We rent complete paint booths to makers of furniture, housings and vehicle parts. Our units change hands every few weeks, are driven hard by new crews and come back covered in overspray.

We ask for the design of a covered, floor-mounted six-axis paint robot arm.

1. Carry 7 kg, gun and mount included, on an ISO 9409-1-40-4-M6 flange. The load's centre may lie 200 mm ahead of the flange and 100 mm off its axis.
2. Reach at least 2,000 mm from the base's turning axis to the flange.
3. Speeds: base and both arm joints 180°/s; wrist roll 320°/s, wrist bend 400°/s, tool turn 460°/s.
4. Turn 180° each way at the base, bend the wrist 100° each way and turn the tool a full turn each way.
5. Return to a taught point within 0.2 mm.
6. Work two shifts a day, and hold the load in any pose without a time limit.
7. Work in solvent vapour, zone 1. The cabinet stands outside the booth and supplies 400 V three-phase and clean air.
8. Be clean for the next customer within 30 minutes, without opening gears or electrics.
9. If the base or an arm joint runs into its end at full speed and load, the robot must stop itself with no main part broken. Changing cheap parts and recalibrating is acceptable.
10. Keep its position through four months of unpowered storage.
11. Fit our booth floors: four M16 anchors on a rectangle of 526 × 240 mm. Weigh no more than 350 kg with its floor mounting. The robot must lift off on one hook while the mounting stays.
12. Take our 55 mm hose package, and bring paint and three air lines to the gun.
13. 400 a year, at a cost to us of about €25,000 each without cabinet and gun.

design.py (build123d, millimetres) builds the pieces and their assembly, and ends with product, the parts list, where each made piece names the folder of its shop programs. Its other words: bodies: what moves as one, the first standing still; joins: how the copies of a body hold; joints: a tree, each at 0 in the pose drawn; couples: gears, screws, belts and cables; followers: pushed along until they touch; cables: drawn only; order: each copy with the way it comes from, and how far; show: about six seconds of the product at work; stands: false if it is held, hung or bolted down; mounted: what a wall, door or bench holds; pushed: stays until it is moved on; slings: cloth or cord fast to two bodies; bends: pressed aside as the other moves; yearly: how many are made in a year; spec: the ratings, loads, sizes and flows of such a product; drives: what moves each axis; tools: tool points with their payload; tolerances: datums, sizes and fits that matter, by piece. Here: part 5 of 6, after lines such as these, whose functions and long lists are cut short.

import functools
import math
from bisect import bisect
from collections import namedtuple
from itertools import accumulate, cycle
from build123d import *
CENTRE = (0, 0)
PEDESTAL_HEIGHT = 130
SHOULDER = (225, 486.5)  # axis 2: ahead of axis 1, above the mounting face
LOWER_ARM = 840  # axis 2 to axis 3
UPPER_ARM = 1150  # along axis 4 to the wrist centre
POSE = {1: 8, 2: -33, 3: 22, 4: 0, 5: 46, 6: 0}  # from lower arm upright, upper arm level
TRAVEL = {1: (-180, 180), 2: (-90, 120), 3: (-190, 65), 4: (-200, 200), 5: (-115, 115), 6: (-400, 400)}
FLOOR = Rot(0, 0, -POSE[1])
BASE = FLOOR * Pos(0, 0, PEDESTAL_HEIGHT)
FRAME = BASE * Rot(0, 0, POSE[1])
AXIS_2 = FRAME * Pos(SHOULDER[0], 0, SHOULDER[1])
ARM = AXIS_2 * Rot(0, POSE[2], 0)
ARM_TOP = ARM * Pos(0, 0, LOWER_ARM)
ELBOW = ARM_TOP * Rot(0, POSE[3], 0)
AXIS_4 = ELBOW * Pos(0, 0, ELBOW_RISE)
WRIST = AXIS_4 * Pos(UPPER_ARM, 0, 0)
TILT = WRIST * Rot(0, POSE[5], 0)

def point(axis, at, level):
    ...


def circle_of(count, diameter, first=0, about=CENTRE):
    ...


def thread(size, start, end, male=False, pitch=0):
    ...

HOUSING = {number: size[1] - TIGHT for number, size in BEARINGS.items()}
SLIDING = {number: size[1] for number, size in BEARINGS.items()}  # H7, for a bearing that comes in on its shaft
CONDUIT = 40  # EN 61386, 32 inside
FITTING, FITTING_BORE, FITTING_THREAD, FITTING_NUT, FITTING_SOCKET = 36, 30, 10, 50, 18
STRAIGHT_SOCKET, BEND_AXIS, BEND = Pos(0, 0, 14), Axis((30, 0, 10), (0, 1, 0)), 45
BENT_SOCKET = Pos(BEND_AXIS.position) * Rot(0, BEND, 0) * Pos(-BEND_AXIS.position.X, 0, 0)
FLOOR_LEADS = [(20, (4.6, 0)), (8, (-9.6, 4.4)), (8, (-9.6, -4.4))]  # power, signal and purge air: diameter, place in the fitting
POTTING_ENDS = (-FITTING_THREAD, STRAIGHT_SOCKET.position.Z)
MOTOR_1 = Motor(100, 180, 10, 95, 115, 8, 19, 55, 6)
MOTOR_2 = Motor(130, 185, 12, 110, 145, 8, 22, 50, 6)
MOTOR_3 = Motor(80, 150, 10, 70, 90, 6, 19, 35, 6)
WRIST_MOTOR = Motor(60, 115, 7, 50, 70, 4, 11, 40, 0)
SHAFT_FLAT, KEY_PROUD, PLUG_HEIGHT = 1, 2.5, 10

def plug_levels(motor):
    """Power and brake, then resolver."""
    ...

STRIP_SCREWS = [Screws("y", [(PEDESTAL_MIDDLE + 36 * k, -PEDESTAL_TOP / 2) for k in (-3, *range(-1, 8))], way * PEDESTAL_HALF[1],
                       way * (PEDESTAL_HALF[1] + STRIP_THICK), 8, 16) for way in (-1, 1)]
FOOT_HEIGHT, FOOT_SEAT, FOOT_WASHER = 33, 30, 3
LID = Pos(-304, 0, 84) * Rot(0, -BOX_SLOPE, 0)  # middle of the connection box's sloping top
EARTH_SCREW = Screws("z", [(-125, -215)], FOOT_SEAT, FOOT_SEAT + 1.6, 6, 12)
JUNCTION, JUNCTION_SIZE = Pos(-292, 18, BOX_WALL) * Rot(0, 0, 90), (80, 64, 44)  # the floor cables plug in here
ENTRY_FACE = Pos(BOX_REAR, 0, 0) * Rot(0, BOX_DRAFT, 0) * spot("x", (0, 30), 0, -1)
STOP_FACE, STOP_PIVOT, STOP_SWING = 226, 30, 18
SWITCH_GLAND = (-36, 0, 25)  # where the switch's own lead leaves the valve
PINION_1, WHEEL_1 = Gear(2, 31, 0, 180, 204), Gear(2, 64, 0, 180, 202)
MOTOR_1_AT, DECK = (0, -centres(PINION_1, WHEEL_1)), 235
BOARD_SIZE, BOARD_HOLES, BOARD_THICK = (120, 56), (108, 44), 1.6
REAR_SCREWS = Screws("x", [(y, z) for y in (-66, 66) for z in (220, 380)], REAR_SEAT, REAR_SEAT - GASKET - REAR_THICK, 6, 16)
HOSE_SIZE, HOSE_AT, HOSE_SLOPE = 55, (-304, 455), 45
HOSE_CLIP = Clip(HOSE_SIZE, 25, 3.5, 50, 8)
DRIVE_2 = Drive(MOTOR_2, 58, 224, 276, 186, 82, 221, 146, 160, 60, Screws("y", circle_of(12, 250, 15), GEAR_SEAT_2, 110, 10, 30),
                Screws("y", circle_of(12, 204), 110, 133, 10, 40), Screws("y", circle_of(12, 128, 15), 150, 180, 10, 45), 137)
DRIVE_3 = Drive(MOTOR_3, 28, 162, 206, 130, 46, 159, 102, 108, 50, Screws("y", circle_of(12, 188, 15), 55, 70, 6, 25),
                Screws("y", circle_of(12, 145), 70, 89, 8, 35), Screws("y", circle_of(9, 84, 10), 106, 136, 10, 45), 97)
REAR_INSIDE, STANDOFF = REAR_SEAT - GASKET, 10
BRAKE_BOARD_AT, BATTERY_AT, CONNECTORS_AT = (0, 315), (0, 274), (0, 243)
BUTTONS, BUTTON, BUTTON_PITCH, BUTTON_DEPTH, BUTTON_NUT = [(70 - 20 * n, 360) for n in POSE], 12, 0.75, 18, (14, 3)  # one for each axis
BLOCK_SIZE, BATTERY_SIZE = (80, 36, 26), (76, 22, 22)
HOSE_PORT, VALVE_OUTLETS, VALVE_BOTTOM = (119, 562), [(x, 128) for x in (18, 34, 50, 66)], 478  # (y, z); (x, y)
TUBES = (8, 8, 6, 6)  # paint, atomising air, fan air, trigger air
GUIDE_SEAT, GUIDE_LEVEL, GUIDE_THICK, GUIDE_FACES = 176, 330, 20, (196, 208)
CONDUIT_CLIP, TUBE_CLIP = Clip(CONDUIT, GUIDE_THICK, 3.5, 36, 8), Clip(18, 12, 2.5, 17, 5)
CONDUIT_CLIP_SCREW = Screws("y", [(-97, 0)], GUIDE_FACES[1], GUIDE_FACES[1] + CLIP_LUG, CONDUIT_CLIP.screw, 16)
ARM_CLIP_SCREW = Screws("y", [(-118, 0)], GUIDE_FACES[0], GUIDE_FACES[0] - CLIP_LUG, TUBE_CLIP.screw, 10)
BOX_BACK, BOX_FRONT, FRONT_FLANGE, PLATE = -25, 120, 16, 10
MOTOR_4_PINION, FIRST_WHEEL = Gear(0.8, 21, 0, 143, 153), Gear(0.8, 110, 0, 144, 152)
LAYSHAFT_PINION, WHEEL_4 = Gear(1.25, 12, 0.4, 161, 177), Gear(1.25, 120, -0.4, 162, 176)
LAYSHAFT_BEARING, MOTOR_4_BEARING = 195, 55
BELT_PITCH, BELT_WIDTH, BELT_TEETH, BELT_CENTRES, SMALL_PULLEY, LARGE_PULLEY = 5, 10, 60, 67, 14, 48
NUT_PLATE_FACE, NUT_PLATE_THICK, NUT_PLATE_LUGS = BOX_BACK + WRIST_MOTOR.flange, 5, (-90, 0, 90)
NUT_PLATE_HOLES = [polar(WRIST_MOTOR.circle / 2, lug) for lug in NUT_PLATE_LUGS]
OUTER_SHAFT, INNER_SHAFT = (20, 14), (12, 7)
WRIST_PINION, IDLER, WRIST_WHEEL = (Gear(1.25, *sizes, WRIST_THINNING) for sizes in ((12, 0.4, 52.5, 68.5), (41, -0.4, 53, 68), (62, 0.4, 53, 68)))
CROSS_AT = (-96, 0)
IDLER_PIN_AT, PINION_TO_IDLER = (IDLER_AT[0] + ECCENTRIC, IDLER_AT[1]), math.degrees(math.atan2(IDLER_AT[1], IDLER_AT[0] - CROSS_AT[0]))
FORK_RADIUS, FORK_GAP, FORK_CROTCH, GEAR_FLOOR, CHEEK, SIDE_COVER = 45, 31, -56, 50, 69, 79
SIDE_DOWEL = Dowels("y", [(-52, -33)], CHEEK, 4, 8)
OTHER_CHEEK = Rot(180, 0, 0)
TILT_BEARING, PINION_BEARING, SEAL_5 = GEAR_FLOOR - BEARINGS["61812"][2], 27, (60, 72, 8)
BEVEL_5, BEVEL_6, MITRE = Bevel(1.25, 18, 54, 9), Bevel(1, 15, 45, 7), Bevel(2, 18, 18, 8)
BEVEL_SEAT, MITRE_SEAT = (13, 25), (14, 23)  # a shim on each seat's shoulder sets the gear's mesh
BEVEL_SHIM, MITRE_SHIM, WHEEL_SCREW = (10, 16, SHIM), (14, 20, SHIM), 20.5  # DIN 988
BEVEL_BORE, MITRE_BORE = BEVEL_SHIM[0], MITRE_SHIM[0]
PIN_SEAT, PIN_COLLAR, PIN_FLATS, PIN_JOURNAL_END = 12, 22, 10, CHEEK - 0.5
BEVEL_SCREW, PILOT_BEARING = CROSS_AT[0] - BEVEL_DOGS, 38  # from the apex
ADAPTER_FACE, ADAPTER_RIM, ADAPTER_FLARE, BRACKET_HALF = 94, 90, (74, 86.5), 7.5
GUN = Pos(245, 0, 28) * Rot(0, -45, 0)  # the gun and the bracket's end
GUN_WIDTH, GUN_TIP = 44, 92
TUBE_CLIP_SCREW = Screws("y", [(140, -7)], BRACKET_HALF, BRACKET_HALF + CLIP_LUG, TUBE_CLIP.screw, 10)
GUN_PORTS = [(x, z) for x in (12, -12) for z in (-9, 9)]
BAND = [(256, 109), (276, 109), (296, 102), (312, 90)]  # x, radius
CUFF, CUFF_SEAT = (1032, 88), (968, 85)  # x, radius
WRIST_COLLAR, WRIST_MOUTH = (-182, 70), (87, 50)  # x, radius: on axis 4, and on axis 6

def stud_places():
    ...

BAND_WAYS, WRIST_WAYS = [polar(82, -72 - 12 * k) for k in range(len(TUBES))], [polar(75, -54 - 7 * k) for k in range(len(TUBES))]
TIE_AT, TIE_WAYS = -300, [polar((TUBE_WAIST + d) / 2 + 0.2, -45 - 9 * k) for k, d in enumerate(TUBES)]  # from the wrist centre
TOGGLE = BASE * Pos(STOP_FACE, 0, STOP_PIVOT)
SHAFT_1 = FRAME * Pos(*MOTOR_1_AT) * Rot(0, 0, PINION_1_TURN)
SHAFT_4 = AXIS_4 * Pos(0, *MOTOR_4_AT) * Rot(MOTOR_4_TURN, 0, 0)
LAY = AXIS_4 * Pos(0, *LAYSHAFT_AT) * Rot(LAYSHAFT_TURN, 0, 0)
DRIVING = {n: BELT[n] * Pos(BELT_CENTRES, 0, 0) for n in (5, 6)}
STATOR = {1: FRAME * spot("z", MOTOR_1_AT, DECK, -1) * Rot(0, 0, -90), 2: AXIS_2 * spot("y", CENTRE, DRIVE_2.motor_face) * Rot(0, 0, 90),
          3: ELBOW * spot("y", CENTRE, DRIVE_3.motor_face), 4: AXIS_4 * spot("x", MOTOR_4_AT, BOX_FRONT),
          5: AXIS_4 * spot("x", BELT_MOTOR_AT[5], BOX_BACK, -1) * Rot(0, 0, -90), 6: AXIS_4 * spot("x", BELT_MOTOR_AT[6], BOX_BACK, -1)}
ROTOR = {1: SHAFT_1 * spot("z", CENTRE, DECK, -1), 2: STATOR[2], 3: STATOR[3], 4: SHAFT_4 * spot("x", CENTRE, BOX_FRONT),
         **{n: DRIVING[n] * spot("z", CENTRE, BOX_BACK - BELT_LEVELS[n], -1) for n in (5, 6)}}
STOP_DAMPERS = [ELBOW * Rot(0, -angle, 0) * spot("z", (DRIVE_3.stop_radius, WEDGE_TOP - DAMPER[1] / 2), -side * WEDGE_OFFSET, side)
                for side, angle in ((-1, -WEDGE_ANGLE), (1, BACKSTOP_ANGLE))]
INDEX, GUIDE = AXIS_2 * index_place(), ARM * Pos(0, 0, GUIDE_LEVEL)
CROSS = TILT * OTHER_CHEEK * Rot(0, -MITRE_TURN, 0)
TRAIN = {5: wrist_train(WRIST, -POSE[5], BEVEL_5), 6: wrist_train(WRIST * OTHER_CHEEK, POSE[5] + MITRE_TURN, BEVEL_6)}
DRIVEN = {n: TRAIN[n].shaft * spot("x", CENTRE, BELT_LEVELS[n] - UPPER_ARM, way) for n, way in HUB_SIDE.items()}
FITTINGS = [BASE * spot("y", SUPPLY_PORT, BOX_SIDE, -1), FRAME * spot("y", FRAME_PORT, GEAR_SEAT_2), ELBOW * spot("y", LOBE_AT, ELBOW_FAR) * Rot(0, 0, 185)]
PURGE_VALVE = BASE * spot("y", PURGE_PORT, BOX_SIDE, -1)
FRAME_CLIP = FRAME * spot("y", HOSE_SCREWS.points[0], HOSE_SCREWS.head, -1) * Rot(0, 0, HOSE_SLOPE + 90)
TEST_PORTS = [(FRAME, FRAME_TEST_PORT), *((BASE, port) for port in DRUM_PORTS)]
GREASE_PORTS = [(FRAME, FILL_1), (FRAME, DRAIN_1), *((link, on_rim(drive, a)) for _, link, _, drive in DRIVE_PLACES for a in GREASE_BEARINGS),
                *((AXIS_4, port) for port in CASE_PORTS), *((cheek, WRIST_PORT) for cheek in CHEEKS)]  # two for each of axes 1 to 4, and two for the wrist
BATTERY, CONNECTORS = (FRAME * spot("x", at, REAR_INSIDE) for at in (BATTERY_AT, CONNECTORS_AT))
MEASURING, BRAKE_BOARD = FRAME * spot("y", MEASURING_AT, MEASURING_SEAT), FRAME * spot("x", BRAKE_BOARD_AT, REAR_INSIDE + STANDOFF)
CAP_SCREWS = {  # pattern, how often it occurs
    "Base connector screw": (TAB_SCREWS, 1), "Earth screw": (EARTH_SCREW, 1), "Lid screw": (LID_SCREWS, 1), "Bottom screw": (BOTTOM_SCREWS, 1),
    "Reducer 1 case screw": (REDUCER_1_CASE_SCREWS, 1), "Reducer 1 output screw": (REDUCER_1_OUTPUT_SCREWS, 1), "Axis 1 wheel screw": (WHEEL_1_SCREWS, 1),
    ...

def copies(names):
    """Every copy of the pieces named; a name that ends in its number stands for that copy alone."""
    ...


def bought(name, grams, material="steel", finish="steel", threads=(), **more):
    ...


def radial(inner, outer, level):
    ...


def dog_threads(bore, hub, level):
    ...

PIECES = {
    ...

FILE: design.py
    "Axis 5 bevel pinion": bought("hardened and lapped bevel gear, module 1.25, 18 teeth", 95, threads=dog_threads(OUTER_SHAFT[0], 30, BEVEL_SCREW)),
    "Axis 5 bevel wheel": bought("hardened and lapped bevel gear, module 1.25, 54 teeth", 120, threads=radial(BEVEL_BORE / 2 - SHAFT_FLAT, 10, WHEEL_SCREW)),
    "Axis 6 bevel pinion": bought("hardened and lapped bevel gear with shank, module 1, 15 teeth", 30),
    "Axis 6 bevel wheel": bought("hardened and lapped bevel gear, module 1, 45 teeth", 75, threads=radial(BEVEL_BORE / 2 - SHAFT_FLAT, 10, WHEEL_SCREW)),
    "Mitre gear": bought("hardened and lapped mitre gear, module 2, 18 teeth", 42),
    **{name: bought("shim washer DIN 988, {} x {} x {}".format(*size), 0.6) for name, size in (("Bevel shim", BEVEL_SHIM), ("Mitre shim", MITRE_SHIM))},
}
for name in ("Cover 1 screw", "Cover 2 screw", "Rear cover screw", "Entry screw"):
    PIECES[name]["finish"] = "zinc steel"
PIECES["Nut plate"]["threads"] = [thread(WRIST_MOTOR.screw, (*p, 0), (*p, NUT_PLATE_THICK)) for p in NUT_PLATE_HOLES]

# ---------------------------------------------------------------- mechanism
# Each cloth rides with one link, though it creases and twists with the next
BODIES = {
    "base": "Pedestal foot, Base",
    "toggle": "Stop toggle",
    "frame": "Frame, Gear case, Reducer 1 output, Reducer 1 output screw, Motor 1 stator, Motor 1 screw, Cable tube, Cable tube screw, Frame diamond pin, Frame screw, Eye bolt, "
             "Screw plug-1, Motor 1 gasket, Motor 1 cover, Cover 1 screw, Motor 2 gasket, Motor 2 cover, Cover 2 screw, Measurement board, Measurement board screw, Rear gasket, "
             "Rear cover, Rear cover screw, Brake button, Button nut, Standoff, Brake board, Brake board screw, Battery, Connector block, Tab screw, Paint valve block, Valve block screw, "
             "Hose clip, Hose clip screw, Conduit fitting-2, Axis 2 gear cover, Gear cover 2 screw, Gear cover pin-1, Motor 2 stator, Motor 2 screw, Reducer 2 case, Reducer 2 case screw, "
             "Stop block, Stop block dowel, Stop block screw, Stop buffer, Index plate, Index screw, Grease plug-1, Grease plug-2, Grease plug-3, Grease plug-4",
    "wheel 1": "Axis 1 wheel, Axis 1 wheel screw, Reducer 1 input",
    "rotor 1": "Motor 1 rotor, Axis 1 pinion, Pinion set screw",
    "lower arm": "Lower arm, Reducer 2 output, Reducer 2 output screw, Axis 2 sector plate, Shoulder cap, Elbow cap, Conduit guide, Guide screw, Axis 3 sector plate, "
                 "Hub pin, Reducer 3 output, Reducer 3 output screw, Lower sleeve collar, Lower sleeve near, Lower sleeve far, Stop pin, "
                 "Conduit clip, Conduit clip screw, Tube clip-2, Arm clip screw, Shoulder washer, Elbow washer",
    "rotor 2": "Motor 2 rotor, Reducer 2 input, Input set screw-1",
    "elbow": "Elbow housing, Reducer 3 case, Reducer 3 case screw, Motor 3 stator, Motor 3 screw, Axis 3 gear cover, Gear cover 3 screw, Gear cover pin-2, Stop wedge, Stop damper, "
             "Wedge dowel, Wedge screw, Grease plug-5, Grease plug-6, Grease plug-7, Grease plug-8, Shaft seal, "
             "Swivel fitting, Motor 3 gasket, Motor 3 cover, Cover 3 screw, Wrist motor stator, Motor 4 screw, Belt motor screw, Nut plate, Belt plate, Belt plate screw, Timing belt, "
             "Belt cover, Belt cover screw, Gear plate, Housing dowel, Housing diamond pin, Layshaft bearing outer, Axis 4 case, Axis 4 case screw, Spindle bearing outer, Axis 4 seal, "
             "Belt plate dowel, Belt plate pin, Shaft bearing outer-1, Elbow hood near, Elbow hood far, Band collar, Sleeve band, Upper sleeve near, Upper sleeve far",
    "rotor 3": "Motor 3 rotor, Reducer 3 input, Input set screw-2",
    "upper arm": "Upper arm tube, Spindle, Spindle shim, Spindle screw, Spindle bearing inner, Axis 4 wheel, Axis 4 wheel screw, Shaft bearing outer-2, Wrist plate, Wrist fork, Fork screw, "
                 "Spindle seal, Bore circlip, Tilt damper, Pinion bearing outer, Idler pin, Idler screw, Idler spacer, Idler bearing inner, Wrist side cover, Cover bearing outer, Side cover dowel, "
                 "Side cover screw, Tilt bearing outer, Axis 5 seal, Grease plug-9, Grease plug-10, Tube tie, Wrist collar, Wrist cover near, Wrist cover far, Cover stud, Cuff collar",
    "layshaft": "Layshaft, Layshaft wheel, Layshaft pin, Layshaft bearing inner",
    "rotor 4": "Wrist motor rotor-1, Motor 4 pinion",
    "tilt": "Tilt housing, Tilt wheel, Trunnion shim, Trunnion dowel, Trunnion screw, Trunnion sleeve, Trunnion sleeve screw, Tilt bearing inner, Cross bearing outer, "
            "Nose cap, Cuff ring, Cuff limiter, Nose screw, Axis 6 seal, Flange bearing outer",
    "outer shaft": "Outer shaft, Axis 5 pulley, Shaft pulley set screw-1, Shaft pulley set screw-2, Shaft bush, Shaft bearing inner, Pilot bearing outer, Axis 5 bevel pinion, Bevel set screw, "
                   "Shaft circlip",
    "flange": "Tool flange, Flange bearing inner, Circlip, Mitre gear-2, Mitre shim-2, Tool dowel, Gun adapter, Tool screw, Gun bracket, Bracket screw, Spray gun, Gun screw, "
              "Tube clip-1, Tube clip screw",
    "cross wheel": "Cross wheel, Cross bearing inner, Mitre gear-1, Mitre shim-1",
    "inner shaft": "Inner shaft, Axis 6 pulley, Shaft pulley set screw-3, Shaft pulley set screw-4, Pilot bearing inner, Axis 6 bevel pinion, Shaft pin, Guide ring",
    **{body: names for k, n in ((1, 5), (2, 6)) for body, names in (
        (f"idler {n}", f"Idler-{k}, Idler bearing outer-{k}, Idler bearing outer-{k + 2}"),
        (f"pinion {n}", f"Wrist pinion shaft-{k}, Pinion bearing inner-{k}, Cover bearing inner-{k}, Axis {n} bevel wheel, Bevel shim-{k}, Wheel set screw-{k}"),
        (f"rotor {n}", f"Wrist motor rotor-{k + 1}, Motor pulley-{k}, Motor pulley set screw-{k}"))},
}


def joined(kind, *pairs):
    """Each copy of the first piece with the like copy of the second, or with its only one."""
    return [[a, b, kind] for first, second in pairs for a, b in zip(copies(first), cycle(copies(second)))]


# Screws, studs and set screws go in with thread lock, and plugs with thread sealant, which also seal the through holes. Metal-to-metal flanges
# have flange sealant, pressed pins have retaining compound, and gears run in grease. None of these films is drawn
# Lip seals and the small m6 dowels are drawn at their nominal size, without the oversize that presses
JOINS = [
    *joined("weld", ("Pedestal wall, Pedestal gusset", "Pedestal foot"), ("Pedestal wall, Pedestal gusset", "Pedestal top")),
    *joined("press", ("Base dowel", "Pedestal top"), ("Axis 1 seal", "Base"), ("Cable tube seal", "Grease pan"),
            ("Frame diamond pin", "Gear case"), ("Gear cover pin", "Frame, Elbow housing"), ("Hub pin", "Reducer 2 output, Reducer 3 output"),
            ("Stop block dowel", "Axis 2 gear cover"), ("Wedge dowel", "Axis 3 gear cover"), ("Shoulder cap, Elbow cap, Stop pin", "Lower arm"),
            ("Housing dowel, Housing diamond pin, Shaft seal", "Gear plate"), ("Belt plate dowel, Belt plate pin", "Belt plate"), ("Layshaft bearing inner, Layshaft pin", "Layshaft"),
            ("Spindle bearing outer, Axis 4 seal", "Axis 4 case"), ("Spindle bearing inner, Spindle seal", "Spindle"),
            ("Shaft bush", "Outer shaft"), ("Shaft bearing outer-2", "Wrist plate"), ("Pilot bearing outer", "Axis 5 bevel pinion"),
            ("Pilot bearing inner, Shaft pin", "Axis 6 bevel pinion"), ("Pinion bearing inner, Cover bearing inner", "Wrist pinion shaft"),
            ("Axis 5 seal, Tilt bearing outer, Side cover dowel", "Wrist fork"), ("Idler bearing outer", "Idler"), ("Trunnion dowel", "Tilt wheel"),
            ("Cross bearing inner, Mitre gear-1", "Cross wheel"), ("Axis 6 seal", "Nose cap"),
            ("Flange bearing outer", "Tilt housing"), ("Flange bearing inner, Mitre gear-2, Tool dowel", "Tool flange")),
    *joined("tie", ("Tube tie", "Upper arm tube")),
    *joined("snap", ("Circlip", "Tool flange"), ("Shaft circlip", "Outer shaft"), ("Bore circlip", "Wrist plate"), ("Guide ring", "Inner shaft")),
    *joined("glue", ("Toggle damper", "Base"), ("Stop damper", "Stop wedge"), ("Conduit potting", "Conduit fitting-1")),
    *joined("glue", ("Motor 4 pinion", "Wrist motor rotor-1"), ("Tilt damper", "Wrist fork"), ("Lower sleeve collar", "Lower arm"), ("Band collar", "Axis 4 case"), ("Wrist collar", "Upper arm tube"),
            ("Cover stud", "Wrist cover near")),
    *joined("glue", ("Tilt bearing inner", "Tilt wheel, Trunnion sleeve")),  # bearing retainer of medium strength
    # The sleeves are held on their collars by hook-and-loop tape, and come off for changing
    *joined("glue", ("Lower sleeve near, Lower sleeve far", "Lower sleeve collar"), ("Sleeve band", "Band collar"),
            *(("Wrist cover near, Wrist cover far", end) for end in ("Wrist collar", "Cuff collar", "Cuff ring"))),
    *joined("sew", ("Elbow hood near, Elbow hood far, Upper sleeve near, Upper sleeve far", "Sleeve band"), ("Sleeve band-1", "Sleeve band-2"),
            *((f"{name} near", f"{name} far") for name in ("Lower sleeve", "Elbow hood", "Upper sleeve", "Wrist cover"))),
]


def world(link, *place):
    return [round(v, 4) for v in (link * Pos(*place)).position]


def along(link, axis, length=1):
    return [round(v, 7) for v in (link * Pos(point(axis, CENTRE, length))).position - link.position]


def hinge(name, on, moves, link, axis, **more):
    return {"name": name, "type": "hinge", "on": on, "moves": moves, "at": world(link, 0, 0, 0), "axis": along(link, axis), **more}


LINKS = ["base", "frame", "lower arm", "elbow", "upper arm", "tilt", "flange"]
AXES = {1: (FRAME, "z"), 2: (AXIS_2, "y"), 3: (ARM_TOP, "y"), 4: (AXIS_4, "x"), 5: (WRIST, "y"), 6: (TILT, "x")}
# Axes 1, 2, 3 and 5 have stops just past their ranges; those of axes 4 and 6 are the controller's
JOINTS = [
    *(hinge(f"axis {n}", LINKS[n - 1], LINKS[n], *AXES[n], range=[end - POSE[n] for end in TRAVEL[n]]) for n in AXES),
    hinge("toggle", "base", "toggle", TOGGLE, "x", range=[-STOP_SWING, STOP_SWING], holds_by=["Wave washer-1", "Stop toggle-1"]),
    *(hinge(body, on, body, link, axis) for body, on, link, axis in [
        ("wheel 1", "frame", FRAME, "z"), ("rotor 1", "frame", SHAFT_1, "z"), ("rotor 2", "frame", AXIS_2, "y"), ("rotor 3", "elbow", ELBOW, "y"),
        ("layshaft", "elbow", LAY, "x"), ("rotor 4", "elbow", SHAFT_4, "x"), ("cross wheel", "tilt", WRIST, "y"),
        *(row for n, shaft in ((5, "outer shaft"), (6, "inner shaft")) for row in (
            (f"idler {n}", "upper arm", Location(TRAIN[n].idler.position, WRIST.orientation), "y"), (f"pinion {n}", "upper arm", WRIST * Pos(*CROSS_AT), "y"),
            (shaft, "upper arm", AXIS_4, "x"), (f"rotor {n}", "elbow", DRIVING[n], "z")))]),
]


def couple(follows, drive, ratio, between, **more):
    return {"follows": follows, "drive": drive, "ratio": ratio, "between": copies(between), **more}


# The wrist is a differential: the train of axis 6 also turns with axis 5, and motors 5 and 6 also turn with axis 4. The controller adds these
# turns; a couple names only the main one
COUPLES = [
    couple("wheel 1", "axis 1", -60, "Reducer 1 input, Reducer 1 output", unit=True),
    couple("rotor 1", "wheel 1", -WHEEL_1.teeth / PINION_1.teeth, "Axis 1 pinion, Axis 1 wheel"),
    couple("rotor 2", "axis 2", 121, "Reducer 2 input, Reducer 2 output", unit=True),
    couple("rotor 3", "axis 3", -126, "Reducer 3 input, Reducer 3 output", unit=True),
    couple("layshaft", "axis 4", -WHEEL_4.teeth / LAYSHAFT_PINION.teeth, "Layshaft, Axis 4 wheel"),
    couple("rotor 4", "layshaft", -FIRST_WHEEL.teeth / MOTOR_4_PINION.teeth, "Motor 4 pinion, Layshaft wheel"),
    couple("cross wheel", "axis 6", 1, "Mitre gear"),
    couple("idler 6", "cross wheel", -WRIST_WHEEL.teeth / IDLER.teeth, "Idler-2, Cross wheel"),
    couple("idler 5", "axis 5", -WRIST_WHEEL.teeth / IDLER.teeth, "Idler-1, Tilt wheel"),
    *(row for k, n, shaft, sense in ((1, 5, "outer shaft", 1), (2, 6, "inner shaft", -1)) for row in (
        couple(f"pinion {n}", f"idler {n}", -IDLER.teeth / WRIST_PINION.teeth, f"Wrist pinion shaft-{k}, Idler-{k}"),
        couple(shaft, f"pinion {n}", sense * BEVEL_5.mate / BEVEL_5.teeth, f"Axis {n} bevel pinion, Axis {n} bevel wheel"),
        couple(f"rotor {n}", shaft, LARGE_PULLEY / SMALL_PULLEY, f"Motor pulley-{k}, Axis {n} pulley", belt=f"Timing belt-{k}"))),
]
RATINGS = {1: (460, 1350, 180), 2: (950, 2600, 180), 3: (330, 950, 180), 4: (30, 90, 320), 5: (28.6, 70, 400), 6: (10, 25, 460)}  # N m rated and peak, degrees a second
MOTORS = {n: copies(f"Motor {n} stator, Motor {n} rotor" if n < 4 else f"Wrist motor stator-{n - 3}, Wrist motor rotor-{n - 3}") for n in AXES}
DRIVES = [{"joint": f"axis {n}", "by": MOTORS[n], "rated": rated, "peak": peak, "speed": speed, "brake": True, **({"with": f"axis {n - 1}"} if n > 4 else {})}
          for n, (rated, peak, speed) in RATINGS.items()]


# ---------------------------------------------------------------- order of assembly
def put(names, link=None, axis="z", travel=0):
    """travel: how far along the link's axis the pieces come from, with its sign."""
    step = {"put": [names] if names.startswith("@") else copies(names)}
    return {**step, "from": along(link, axis, math.copysign(1, travel)), "travel": abs(travel)} if travel else step


def screw_in(name, link, only=None):
    screws = CAP_SCREWS[name][0]
    step = put(name, link, screws.axis, screws.way * (screws.length + 5))
    return step if only is None else {**step, "put": step["put"][only * len(screws.points):][:len(screws.points)]}


def bearing(name, k, link, axis, travel):
    return put(f"{name} bearing inner-{k}, {name} bearing outer-{k}", link, axis, travel)


def group(name, *steps):
    return {"group": name, "steps": list(steps)}


def motor(n, link=None, axis="z", travel=0):
    return put(", ".join(MOTORS[n]), link, axis, travel)


def plugs(name, ports, *numbers):
    return [put(f"{name}-{k}", ports[k - 1][0] * ports[k - 1][1].place, "z", 15) for k in numbers]


def grease_plugs(*numbers):
    return plugs("Grease plug", GREASE_PORTS, *numbers)


def dogs(name, first, link):
    return [put(f"{name} set screw-{first + k}", link, "y", 12 * way) for k, way in enumerate((1, -1))]


def drive_unit(n, link, drive):
    return [group(f"motor {n}", motor(n), put(f"Reducer {n} input", link, "y", 60), put(f"Input set screw-{n - 1}", ROTOR[n], "x", -15)),
            group(f"drive {n}", put(f"Axis {n} gear cover"), put(f"Reducer {n} case, Reducer {n} output", link, "y", 50), screw_in(f"Reducer {n} case screw", link),
                  put(f"Hub pin-{n - 1}", link, "y", 20), put(f"@motor {n}", link, "y", -90), screw_in(f"Motor {n} screw", link), *grease_plugs(2 * n - 1, 2 * n),
                  *([put("Index plate", INDEX, "z", 10), screw_in("Index screw", INDEX), put("Stop block dowel", link, "y", 40)] if n == 2 else [put("Wedge dowel", link, "y", 40)]))]


def bonded(name, places):
    return [put(copy, place, "z", 10) for copy, place in zip(copies(name), places)]


def cheek_gears(k, n):
    """Each bearing is pressed by its tight ring; pinion and idler then slide into the fork together, in mesh."""
    cheek, toward_idler = TRAIN[n].cheek, Rot(0, -PINION_TO_IDLER, 0)
    return [group(f"idler {n}", put(f"Idler-{k}"), bearing("Idler", k + 2, cheek, "y", -20), bearing("Idler", k, cheek, "y", -15)),
            group(f"gears {n}", put(f"Wrist pinion shaft-{k}"), bearing("Pinion", k, cheek, "y", -30), bearing("Cover", k, cheek, "y", 15),
                  put(f"@idler {n}", cheek * toward_idler, "x", 15))]


def cheek_filled(k, n):
    cheek = TRAIN[n].cheek
    from_behind = {"path": [along(cheek, "y", BEVEL_SEAT[0] - BEVEL_SEAT[1] - 0.2), along(cheek, "x", -100)]}
    return [put(f"Axis 5 seal-{k}", cheek, "y", 45), bearing("Tilt", k, cheek, "y", 35), put(f"Idler pin-{k}", cheek, "y", 35), put(f"@gears {n}", cheek, "y", 65),
            {**put(f"Bevel shim-{k}"), **from_behind}, {**put(f"Axis {n} bevel wheel"), **from_behind}, put(f"Wheel set screw-{k}", TRAIN[n].pinion, "x", 12)]


def cheek_closed(k, n):
    cheek = TRAIN[n].cheek
    return [screw_in("Idler screw", cheek, k - 1), put(f"Idler spacer-{k}, Side cover dowel-{k}", cheek, "y", 15), put(f"Wrist side cover-{k}", cheek, "y", 15),
            screw_in("Side cover screw", cheek, k - 1), *grease_plugs(8 + k)]


HALF_STRIP = len(STRIP_SCREWS[0].points)
# The harness is drawn in before each cover closes
ORDER = [
    put("Pedestal foot"), put("Pedestal wall-1, Pedestal wall-3", FLOOR, "z", 20), put("Pedestal wall-2, Pedestal wall-4", FLOOR, "z", 110),
    put("Pedestal gusset", FLOOR, "z", 110), put("Pedestal top", FLOOR, "z", 20),
    *(step for k, way in enumerate((-1, 1)) for step in (put(f"Edge strip-{k + 1}", FLOOR, "y", 20 * way),
                                                         put(", ".join(copies("Strip screw")[k * HALF_STRIP:][:HALF_STRIP]), FLOOR, "y", 20 * way))),
    put("Base dowel, Foot bolt", FLOOR, "z", 25),
    group("motor 1", motor(1), put("Axis 1 pinion", FRAME, "z", -50), put("Pinion set screw", SHAFT_1, "x", -15)),
    group("frame", put("Gear case"), put("Cable tube", FRAME, "z", 200), screw_in("Cable tube screw", FRAME), put("@motor 1", FRAME, "z", 70), screw_in("Motor 1 screw", FRAME),
          put("Frame diamond pin", FRAME, "z", 20), put("Frame", FRAME, "z", 280), screw_in("Frame screw", FRAME), put("Eye bolt", FRAME, "z", 25),
          put("Gear cover pin-1", FRAME, "y", 20), *plugs("Screw plug", TEST_PORTS, 1), *grease_plugs(1, 2)),
    group("pan", put("Grease pan"), put("Cable tube seal", BASE, "z", 15)),
    group("base", put("Base"), put("Reducer 1 case, Reducer 1 output, Reducer 1 input", BASE, "z", -200), screw_in("Reducer 1 case screw", BASE),
          put("Axis 1 seal", BASE, "z", 80), put("Axis 1 wheel", BASE, "z", 20), screw_in("Axis 1 wheel screw", BASE), put("Toggle damper", BASE, "x", 45),
          put("Stop toggle", BASE, "x", 45), put("Wave washer", BASE, "x", 10), put("Toggle screw", BASE, "x", 105),
          put("Entry gasket", BASE * ENTRY_FACE, "z", 10), put("Entry plate", BASE * ENTRY_FACE, "z", 10), screw_in("Entry screw", BASE * ENTRY_FACE),
          put("Conduit fitting-1, Purge valve", BASE, "y", -20), *plugs("Screw plug", TEST_PORTS, 2, 3), put("Earth washer", BASE, "z", 10), screw_in("Earth screw", BASE),
          put("Base connector", BASE, "z", 100), screw_in("Base connector screw", BASE),
          put("@frame", BASE, "z", 180), screw_in("Reducer 1 output screw", BASE), put("Pan gasket", BASE, "z", -60), put("@pan", BASE, "z", -60), screw_in("Pan screw", BASE),
          put("Bottom gasket", BASE, "z", -20), put("Bottom plate", BASE, "z", -20), screw_in("Bottom screw", BASE)),
    put("@base", BASE, "z", 90), put("Foot washer", BASE, "z", 55), put("Foot nut", BASE, "z", 50),
    {**put("Conduit potting"), "in_place": "poured"}, put("Box lid gasket", BASE * LID, "z", 15), put("Box lid", BASE * LID, "z", 15), screw_in("Lid screw", BASE * LID),
    *drive_unit(2, AXIS_2, DRIVE_2), put("@drive 2", FRAME, "y", 240), screw_in("Gear cover 2 screw", FRAME),
    put("Stop block", FRAME, "y", 60), screw_in("Stop block screw", FRAME), put("Stop buffer-1", FRAME, "x", 20), put("Stop buffer-2", FRAME, "x", -20),
    put("Conduit fitting-2, Paint valve block, Hose clip", FRAME, "y", 20), screw_in("Valve block screw", FRAME), screw_in("Hose clip screw", FRAME),
    put("Axis 2 sector plate", ARM, "y", 40),
    group("lower arm", put("Lower arm"), put("Stop pin", ARM, "y", -55), put("Conduit guide", ARM, "y", -45), screw_in("Guide screw", ARM),
          put("Conduit clip", ARM, "y", 20), screw_in("Conduit clip screw", ARM), put("Tube clip-2", ARM, "y", -20), screw_in("Arm clip screw", ARM)),
    put("@lower arm", ARM, "y", 30), put("Shoulder washer", ARM, "y", 110), screw_in("Reducer 2 output screw", ARM), put("Shoulder cap", ARM, "y", 20),

    group("tool flange", put("Tool flange"), put("Tool dowel", TILT, "x", 10)),
    group("flange", put("Nose cap"), put("Axis 6 seal", TILT, "x", 15), put("@tool flange", TILT, "x", 55), bearing("Flange", 1, TILT, "x", -40),
          put("Circlip", TILT, "x", -25), put("Mitre shim-2", TILT, "x", -15), put("Mitre gear-2", TILT, "x", -15)),
    group("tilt", put("Tilt housing"), put("@flange", TILT, "x", 50), put("Cuff ring", TILT, "x", 15), put("Cuff limiter", TILT, "x", 35), screw_in("Nose screw", TILT)),
    group("tilt wheel", put("Tilt wheel"), put("Trunnion dowel", TILT, "y", -10), put("Trunnion shim", TILT, "y", -10)),
    group("trunnion", put("Cross wheel"), bearing("Cross", 2, CROSS, "y", -45), put("Trunnion sleeve", CROSS, "y", -45), bearing("Cross", 1, CROSS, "y", -25),
          put("Mitre shim-1", CROSS, "y", -15), put("Mitre gear-1", CROSS, "y", -15)),
    *cheek_gears(1, 5), *cheek_gears(2, 6),
    group("wrist plate", put("Wrist plate"), bearing("Shaft", 2, WRIST, "x", 25), put("Bore circlip", WRIST, "x", 15)),
    group("inner shaft", put("Inner shaft"), put("Guide ring", AXIS_4, "z", -15)),
    group("shafts", put("Axis 5 bevel pinion"), bearing("Pilot", 1, WRIST, "x", -30), put("Axis 6 bevel pinion", WRIST, "x", 60), put("@inner shaft", WRIST, "x", -40),
          put("Shaft pin", TRAIN[6].shaft, "z", 20), put("Outer shaft", WRIST, "x", -UPPER_ARM), *dogs("Bevel", 1, TRAIN[5].bevel),
          put("Shaft bush", WRIST, "x", -45), put("@wrist plate", WRIST, "x", -UPPER_ARM), put("Shaft circlip-1", WRIST, "x", -UPPER_ARM)),
    group("wrist", put("Wrist fork"), *(put(f"Tilt damper-{k}", WRIST, "x", 110) for k in (1, 2)), *cheek_filled(1, 5), *cheek_filled(2, 6), put("@tilt", WRIST, "x", 90),
          put("@tilt wheel", WRIST, "y", 55), screw_in("Trunnion screw", TILT), put("@trunnion", WRIST, "y", -70), screw_in("Trunnion sleeve screw", TILT * OTHER_CHEEK),
          *cheek_closed(1, 5), *cheek_closed(2, 6), put("@shafts", WRIST, "x", -50)),
    group("tube", put("Upper arm tube"), put("Spindle", AXIS_4, "x", -20), screw_in("Spindle screw", AXIS_4), put("Spindle seal", AXIS_4, "x", -15)),
    group("layshaft", put("Layshaft"), put("Layshaft wheel", AXIS_4, "x", -40), put("Layshaft pin", LAY, "y", 25), bearing("Layshaft", 1, AXIS_4, "x", -15),
          bearing("Layshaft", 2, AXIS_4, "x", 15), put("Axis 4 wheel", AXIS_4 * Rot(LAYSHAFT_BEARING, 0, 0), "y", -50)),
    group("upper arm", put("Axis 4 case"), bearing("Spindle", 1, AXIS_4, "x", -80), bearing("Spindle", 2, AXIS_4, "x", 40), put("Axis 4 seal", AXIS_4, "x", 20), *grease_plugs(7, 8),
          put("@tube", AXIS_4, "x", 110), put("Spindle shim", AXIS_4, "x", -70), put("@layshaft", AXIS_4, "x", -70), screw_in("Axis 4 wheel screw", AXIS_4)),
    group("motor 4", motor(4), put("Motor 4 pinion", AXIS_4, "x", 25)),
    group("gear plate", put("Gear plate"), put("Shaft seal", AXIS_4, "x", 15), put("Housing dowel, Housing diamond pin-1", AXIS_4, "x", 25),
          put("Housing diamond pin-2", AXIS_4, "x", -15), put("@motor 4", AXIS_4, "x", -50), screw_in("Motor 4 screw", AXIS_4)),
    group("belt plate", put("Belt plate"), put("Belt plate dowel, Belt plate pin", AXIS_4, "x", -25),
          motor(5, AXIS_4, "x", 50), motor(6, AXIS_4, "x", 50), *(put(f"Nut plate-{n - 4}", DRIVING[n], "x", 45) for n in (5, 6)),
          screw_in("Belt motor screw", AXIS_4), put("Motor pulley", AXIS_4, "x", -40), *(put(f"Motor pulley set screw-{n - 4}", DRIVING[n], "x", 12) for n in (5, 6))),
    *drive_unit(3, ELBOW, DRIVE_3),
    group("elbow", put("Elbow housing"), put("Swivel fitting, Gear cover pin-2", ELBOW, "y", 20), put("@drive 3", ELBOW, "y", 190), screw_in("Gear cover 3 screw", ELBOW),
          put("Stop wedge", ELBOW, "y", 50), screw_in("Wedge screw", ELBOW), *bonded("Stop damper", STOP_DAMPERS),
          put("Axis 3 sector plate", ELBOW, "y", 30), put("@gear plate", ELBOW, "x", 130), put("@upper arm", ELBOW, "x", 50), screw_in("Axis 4 case screw", ELBOW),
          put("Band collar", ELBOW, "x", 760), put("@belt plate", ELBOW, "x", -130), screw_in("Belt plate screw", ELBOW),
          put("@wrist", ELBOW, "x", UPPER_ARM), screw_in("Fork screw", ELBOW), put("Shaft circlip-2", ELBOW, "x", -65), bearing("Shaft", 1, ELBOW, "x", -65),
          *(step for n in (5, 6) for step in (put(f"Axis {n} pulley", ELBOW, "x", -55), *dogs("Shaft pulley", 2 * n - 9, DRIVEN[n]), put(f"Timing belt-{n - 4}", ELBOW, "x", -45))),
          put("Belt cover", ELBOW, "x", -60), screw_in("Belt cover screw", ELBOW)),
    put("@elbow", ELBOW, "y", -40), put("Elbow washer", ARM, "y", 155), screw_in("Reducer 3 output screw", ARM), put("Elbow cap", ARM, "y", 20),

    group("rear cover", put("Rear cover"), put("Brake button", FRAME, "x", -25), put("Button nut, Standoff, Battery, Connector block", FRAME, "x", 15), screw_in("Tab screw", BATTERY),
          put("Brake board", FRAME, "x", 25), screw_in("Brake board screw", FRAME)),
    put("Rear gasket", FRAME, "x", -15), put("@rear cover", FRAME, "x", -40), screw_in("Rear cover screw", FRAME),
    group("motor 2 cover", put("Motor 2 cover"), put("Measurement board", FRAME, "y", 60), screw_in("Measurement board screw", FRAME)),
    *(step for n, cover in ((1, "Motor 1 cover"), (2, "@motor 2 cover"), (3, "Motor 3 cover")) for step in (
        put(f"Motor {n} gasket", FRAME, "y", -40), put(cover, FRAME, "y", -70), screw_in(f"Cover {n} screw", FRAME))),
    put("Lower sleeve collar", FRAME, "x", 330), put("Lower sleeve near", FRAME, "y", -150), put("Lower sleeve far", FRAME, "y", 150),
    {**put("Tube tie"), "in_place": "tied"}, put("Wrist collar", WRIST, "x", 280),
    put("Wrist cover near", FRAME, "y", -200), put("Wrist cover far", FRAME, "y", 200), put("Cuff collar", WRIST, "x", 280),
    *bonded("Cover stud", [TILT * place for place in stud_places()]),
    *(put(name, FRAME, "y", way * 200) for names in ("Sleeve band", "Elbow hood near, Elbow hood far", "Upper sleeve near, Upper sleeve far")
      for name, way in zip(copies(names), (-1, 1))),
    group("gun mount", put("Gun adapter"), put("Gun bracket", TILT, "x", 15), screw_in("Bracket screw", TILT)),
    put("@gun mount", TILT, "x", 40), screw_in("Tool screw", TILT), put("Spray gun, Tube clip-1", TILT, "y", 20), screw_in("Gun screw", TILT),
    screw_in("Tube clip screw", TILT),
]


# ---------------------------------------------------------------- cables
def run(body, link, *places):
    """Places on one body, each (x, y, z) or (x, y, z, heading), in the link's coordinates."""
    return [(body, world(link, *p[:3]), (link * Pos(*p[3])).position - link.position if p[3:] else None) for p in places]


def cable(d, finish, *runs):
    places = sum(runs, [])
    beside = zip(places[:1] + places, places[1:] + places[-1:])
    return {"d": d, "finish": finish, "through": [[body, at, [round(v, 4) for v in (heading or Vector(b[1]) - Vector(a[1])).normalized()]]
                                                  for (body, at, heading), (a, b) in zip(places, beside)]}


def plug(n, k):
    """The way into a motor's power (0) or resolver (1) plug."""
    size = {1: MOTOR_1, 2: MOTOR_2, 3: MOTOR_3}.get(n, WRIST_MOTOR)
    return run("frame" if n < 3 else "elbow", STATOR[n], (size.square / 2 + PLUG_HEIGHT, 0, plug_levels(size)[k], BACK))


def in_frame(*places):
    return run("frame", FRAME, *places)


def block(y, z, way=1):
    return run("frame", CONNECTORS, (y, z, BLOCK_SIZE[2], (0, 0, way)))


def socket(board, x, y, way=-1):
    return run("frame", board, (x, y, BOARD_THICK, (0, 0, way)))


def port(k, at, way):
    """A lead's end at the inner mouth of a conduit fitting."""
    return run(LINKS[(0, 1, 3)[k]], FITTINGS[k], (*at, 1 - FITTING_THREAD, (0, 0, way)))


def junction(x, z, way):
    """A lead's end on the base connector's near face."""
    return run("base", BASE, (x, JUNCTION.position.Y - JUNCTION_SIZE[0] / 2, z, way))


def riser(d, finish, side, x, y, at):
    """From the base connector, under the reducer and up through axis 1 to the connector block."""
    front = JUNCTION.position.X + JUNCTION_SIZE[1] / 2
    return cable(d, finish, run("base", BASE, (front, side, 36, AHEAD), (-165, side, 36, AHEAD), (-85, y, RISER_LEVEL, AHEAD), (x - RISER_BEND, y, RISER_LEVEL, AHEAD),
                                (x, y, RISER_LEVEL + RISER_BEND, UP)),
                 in_frame((x, y, DECK, UP), (x - DECK_BEND, y, DECK + DECK_BEND, BACK)), block(*at, -1))

def gun_tube(k):
    (outlet, beside), (port_x, port_z), (across, out), abreast = VALVE_OUTLETS[k], GUN_PORTS[k], CLIP_WAYS[k], 9 * k
    clip_x, clip_y, clip_z = TUBE_CLIP_SCREW.points[0][0], BRACKET_HALF + TUBE_CLIP.loop[1] + out, TUBE_CLIP_SCREW.points[0][1] - TUBE_CLIP.reach + across
    arm_x, arm_y = ARM_CLIP_SCREW.points[0][0] - TUBE_CLIP.reach + across, ARM_CLIP_SCREW.face - TUBE_CLIP.loop[1] + out
    return cable(TUBES[k], AIR if k else "white plastic",
                 in_frame((outlet, beside, VALVE_BOTTOM, DOWN), (abreast - 52, 190, 310, DOWN), (16, 204, 236 + abreast, AHEAD), (88 - abreast, 204, 320, UP)),
                 run("lower arm", ARM, (arm_x + 24 + across, arm_y + 20 + out, 110, UP), (arm_x + 30 + across, 198 + 1.3 * out, 215, UP),
                     *((arm_x, arm_y, GUIDE_LEVEL + z, UP) for z in (-10, 10)), (-88 - abreast, 170, 600, UP), (-100 - abreast, 150, LOWER_ARM - 50)),
                 run("elbow", ELBOW, (-128, 104 - abreast, 40), (-36, 98 - abreast, 124, AHEAD), (60, 90 - abreast, 122), (140, 66 - abreast, 118)),
                 run("elbow", AXIS_4, *((x, *BAND_WAYS[k], AHEAD) for x in (BAND[0][0], BAND[1][0])), (550, 14 - abreast, -140, AHEAD)),
                 run("upper arm", WRIST, (TIE_AT, *TIE_WAYS[k], AHEAD), *((x, *WRIST_WAYS[k], AHEAD) for x in (WRIST_COLLAR[0] - 10, CUFF[0] - UPPER_ARM - 15)),
                     *((x + abreast, y, z) for x, y, z in WRIST_LOOP)),
                 run("flange", TILT, (clip_x - 34 + out, 56, clip_z, NEAR), (clip_x, clip_y, clip_z, AHEAD), (clip_x + 34 - out, 56, clip_z, FAR)),
                 run("flange", TILT * GUN, (port_x - 42, 118 + port_x, port_z, AHEAD), (port_x, BRACKET_HALF + GUN_WIDTH + 14, port_z, NEAR)))


AHEAD, BACK, FAR, NEAR, UP, DOWN = (1, 0, 0), (-1, 0, 0), (0, 1, 0), (0, -1, 0), (0, 0, 1), (0, 0, -1)
POWER, SIGNAL, AIR, HOSE = "orange rubber", "green rubber", "blue plastic", "black rubber"
BLOCK_FACE, RISER_LEVEL, RISER_BEND, DECK_BEND = REAR_INSIDE + BLOCK_SIZE[2], 21, 66, 80
RESOLVER_SOCKETS, LINK_SOCKET, BATTERY_SOCKET = [(x, 20) for x in (-38, -22, 14)], (-34, -21), (36, -21)
BRAKE_SOCKETS, BUTTON_SOCKETS = [(-32, -18), (14, -18)], [(0.8 * y, 21) for y, _ in BUTTONS]
ELBOW_LEADS = dict(zip([(n, k) for n in (3, 4, 5, 6) for k in (0, 1)], circle_of(8, 20.5)))
LEAD = {(n, k): d for n, power in zip(AXES, (12, 12, 9, 7, 7, 7)) for k, d in enumerate((power, 6))}
CLIP_WAYS = [(0, 4.2), (0, -4.2), (5.7, 0), (-5.7, 0)]
CONDUIT_WAY = (CONDUIT_CLIP_SCREW.points[0][0] - CONDUIT_CLIP.reach, CONDUIT_CLIP_SCREW.face + CONDUIT_CLIP.loop[1])
ELBOW_ARCH = [(-36, 347, 615, (0.64, 0.14, 1)), (25, 334, 807, (-0.25, 0, 1)), (-109, 268, 907, (-1, -0.8, -0.17)), (-166, 168, 826, (0.1, -0.65, -1))]  # 985 long; the far ends need at most 925
WRIST_LOOP = [(-80, 105, -48), (-85, 190, 15), (-65, 260, 95), (-5, 245, 80), (20, 160, -15)]
# Supply rails, all from the controller's cabinet by the floor conduit, whose cables plug into the base connector. The stop button drops the contactors
# of the first two. The purge switch, on an intrinsically safe input, drops all four until the robot has been purged.
#   Motor power: six servo drives, 400 V three-phase; peak 14 and 20 A for motors 1 and 2 (2.5 mm2), 9 A for motor 3 (1 mm2), 2.5 A for motors 4 to 6 (0.5 mm2);
#     one earth core each. The cores have thin ETFE walls, and are 2.8, 2 and 1.6 across.
#   Brakes: 24 V, 4 A from the brake output, by the power cable to the brake board; from there two cores in each motor's power lead.
#   Brake release: 24 V, 4 A, by the power cable to the brake board; each button on the rear cover feeds one brake while it is held.
#   Measuring: 24 V, 0.3 A and the serial link, by the signal cable to the measurement board. The 7.2 V battery, held to 0.15 A by its limiter, keeps the turn counts.
# Motors and brakes: orange leads from the connector block, those of motors 3 to 6 by the arm conduit.
# Resolvers and thermistors: green leads of four screened pairs to the measurement board, those of motors 3 to 6 by the arm conduit.
# Purge pressure switch: its own light blue lead (IEC 60079-14) from the valve to the barrier of the controller's purge input. It stays outside the robot, 50 or more
#   from the floor conduit, and shares no cable or plug with another circuit. Earth: green-yellow lead to the earth screw.
# Purge air: blue line to the connector block, and by the arm conduit to the wrist motors; back through conduit, frame and axis 1 to the outlet valve.
#   The floor conduit is potted at the base, so that valve is the only way out.
# Paint, atomising air, fan air and trigger air: from the hose package through the valve block to the gun.
# The hose package is clipped to the frame; its 2.2 m from there to the booth's supply lie loose on the floor, and follow axis 1 round.
# The gun's tubes have a loop beside the wrist for axes 5 and 6. They and the arm conduit are clipped fast to the lower arm, and each joint has its own slack:
# the loops beside the frame for axis 2, and free arches behind the elbow for axis 3.
CABLES = [
    cable(CONDUIT, HOSE, run("base", Pos(), (-440, -560, 20, (0.5, 1, 0)), (-352, -372, 58), (-300, -236, 154)), run("base", FITTINGS[0] * STRAIGHT_SOCKET, (0, 0, 4, DOWN))),
    cable(5, "yellow plastic", run("base", BASE, (-460, -300, 3 - PEDESTAL_HEIGHT, AHEAD), (-360, -262, -50), (-300, -250, 14), (-170, -226, 42),
                                   (EARTH_SCREW.points[0][0] - 6, EARTH_SCREW.points[0][1], FOOT_HEIGHT + 3, AHEAD))),
    *(cable(d, finish, run("base", FITTINGS[0], (*at, POTTING_ENDS[1], DOWN)), port(0, at, -1), junction(*to, FAR))
      for (d, at), finish, to in zip(FLOOR_LEADS, (POWER, SIGNAL, AIR), ((-272, 40), (-290, 44), (-290, 30)))),
    cable(5, "#7fc4ea plastic", run("base", PURGE_VALVE, (*SWITCH_GLAND, BACK)),
          run("base", BASE, (-415, -130, -30, DOWN), (-480, -140, 3 - PEDESTAL_HEIGHT, BACK), (-560, -150, 3 - PEDESTAL_HEIGHT, BACK))),
    riser(20, POWER, -6, 12, -8, (-8, -6)), riser(8, SIGNAL, 26, 12, 16, (20, -10)), riser(8, AIR, 14, 12, 7, (9, -10)),
    cable(LEAD[1, 0], POWER, block(-30, -8), in_frame((-180, -26, 305), (-105, 25, 368), (-42, 48, 383, AHEAD), (0, 6, 383, NEAR)), plug(1, 0)),
    cable(LEAD[2, 0], POWER, block(10, 2), in_frame((-170, 26, 290), (0, 34, 335, AHEAD), (150, -48, 325), (SHOULDER[0], -95, 395, UP)), plug(2, 0)),
    *(cable(LEAD[n, 0], POWER, block(y, z), port(1, ELBOW_LEADS[n, 0], 1)) for n, y, z in ((3, 23, 1), (4, 34, 1), (5, 34, 11), (6, 25, 11))),
    cable(6, AIR, block(17, 12), port(1, CENTRE, 1)),
    cable(LEAD[1, 1], SIGNAL, socket(MEASURING, *RESOLVER_SOCKETS[0], 1), in_frame((189, -110, 290), (120, -20, 370), (36, 8, 404, BACK)), plug(1, 1)),
    cable(LEAD[2, 1], SIGNAL, socket(MEASURING, *RESOLVER_SOCKETS[1], 1), in_frame((220, -135, 320)), plug(2, 1)),
    *(cable(LEAD[n, 1], SIGNAL, socket(MEASURING, RESOLVER_SOCKETS[2][0] + aside, RESOLVER_SOCKETS[2][1], 1),
            in_frame((235 + aside, -90, 280), (130, 20, 306 + aside), (0, 48, 318 + aside, BACK), (-140, 36, 330 + aside, BACK)), port(1, ELBOW_LEADS[n, 1], 1))
      for n, aside in zip((3, 4, 5, 6), (-12, -4, 4, 12))),
    cable(6, SIGNAL, block(32, -10), in_frame((-150, 42, 250), (0, 60, 275, AHEAD), (150, -5, 250), (195, -100, 240, NEAR)), socket(MEASURING, *LINK_SOCKET)),
    cable(3, "red plastic", run("frame", BATTERY, (30, 0, BATTERY_SIZE[2], UP)), in_frame((-150, 50, 280), (0, 68, 285, AHEAD), (190, 10, 255), (255, -100, 240, NEAR)),
          socket(MEASURING, *BATTERY_SOCKET)),
    *(cable(d, POWER, block(y, 11), in_frame((BLOCK_FACE + 34, (y + at[0]) / 2, BATTERY_AT[1], (0, at[0] - y, 43))), socket(BRAKE_BOARD, *at))
      for d, y, at in zip((7, 9), (4, -33), BRAKE_SOCKETS)),
    *(cable(3, "red plastic", in_frame((REAR_SCREWS.head + BUTTON_DEPTH, y, z, AHEAD), (REAR_INSIDE + 30, (y + at[0]) / 2, z - 12, DOWN)), socket(BRAKE_BOARD, *at))
      for (y, z), at in zip(BUTTONS, BUTTON_SOCKETS)),
    cable(CONDUIT, HOSE, run("frame", FITTINGS[1] * STRAIGHT_SOCKET, (0, 0, 4, UP)),
          in_frame((-205, 290, 290, (0, 1, -0.4)), (-160, 400, 245, (0.7, 0.7, -0.3)), (-55, 435, 215, (1, 0, -0.2)), (60, 385, 215, (0.8, -0.6, 0.25)),
                   (135, 275, 330, (0, -0.5, 1))),
          run("lower arm", ARM, (*CONDUIT_WAY, 70, UP), (-122, 232, 225, UP), (*CONDUIT_WAY, GUIDE_LEVEL + GUIDE_THICK / 2, UP), *ELBOW_ARCH),
          run("elbow", FITTINGS[2] * BENT_SOCKET, (0, 0, FITTING_SOCKET + 2, DOWN), (0, 0, 4, DOWN))),
    *(cable(LEAD[3, k], (POWER, SIGNAL)[k], port(2, ELBOW_LEADS[3, k], -1),
            run("elbow", ELBOW, (-25, -14 - 9 * k, -92), (40, -24 - 9 * k, -76), (78, -28 - 9 * k, -34, UP), (78, -62 - 21 * k, 8 * k, NEAR)), plug(3, k)) for k in (0, 1)),
    *(cable(LEAD[n, k], (POWER, SIGNAL)[k], port(2, ELBOW_LEADS[n, k], -1),
            run("elbow", ELBOW, (-68, y - 7 * k, -55), (-76, y - 7 * k, 15), (-30, y - 7 * k, 68), (20, y - 7 * k, 112), *way(level)), plug(n, k))
      for n, y, way in ((4, 10, lambda z: [(BOX_FRONT + z, 11, 170, UP), (BOX_FRONT + z, 15, 223, UP)]),
                        (5, -4, lambda z: [(66, -2, 146), (98, 10, 182), (104, 18, 219, UP), ((104 + BOX_BACK - z) / 2, 32, 278 + 0.38 * z)]),
                        (6, -18, lambda z: [(BOX_BACK - z, 16, 157, UP)]))
      for k, level in enumerate(plug_levels(WRIST_MOTOR))),
    cable(6, AIR, port(2, CENTRE, -1), run("elbow", ELBOW, (-68, -32, -55), (-76, -32, 15), (-30, -32, 68), (8, -26, 108), (12, -4, 165, UP), (12, -2, 205, UP))),
    cable(HOSE_SIZE, HOSE, run("base", Pos(), (-420, 560, 28, (-1, 0.6, 0)), (-780, 740, 28, BACK), (-1060, 460, 28, NEAR), (-780, 180, 28, AHEAD), (-600, 180, 28, AHEAD)),
          in_frame((-392, 155, 175, UP)), run("frame", FRAME_CLIP, (HOSE_CLIP.reach, 0, HOSE_CLIP.loop[1], NEAR)), in_frame((-184, 100, 530), (-12, *HOSE_PORT, AHEAD))),
    *(gun_tube(k) for k in range(len(TUBES))),
]


# ---------------------------------------------------------------- close fits
def bores(axis, *rows, position=0.04):
    """A row is diameter, place, level, and the size's band if it is not H7."""
    return [{"at": list(point(axis, at, level)), "d": d, "size": band[0] if band else "H7", "position": position} for d, at, level, *band in rows]


def pin_holes(pins, level, about=CENTRE, position=0.04):
    return bores(pins.axis, *((pins.size, (u + about[0], v + about[1]), level) for u, v in pins.points), position=position)


def cheek_fits(side):
    rows = [(HOUSING["61812"], CENTRE, TILT_BEARING + 5, "JS6"), (SLIDING["6001"], CROSS_AT, PINION_BEARING + 4), (PIN_SEAT, IDLER_PIN_AT, GEAR_FLOOR - 4),
            (SIDE_DOWEL.size, SIDE_DOWEL.points[0], CHEEK - 2)]
    return bores("y", *((d, (x, side * z), side * level, *band) for d, (x, z), level, *band in rows), position=0.03)
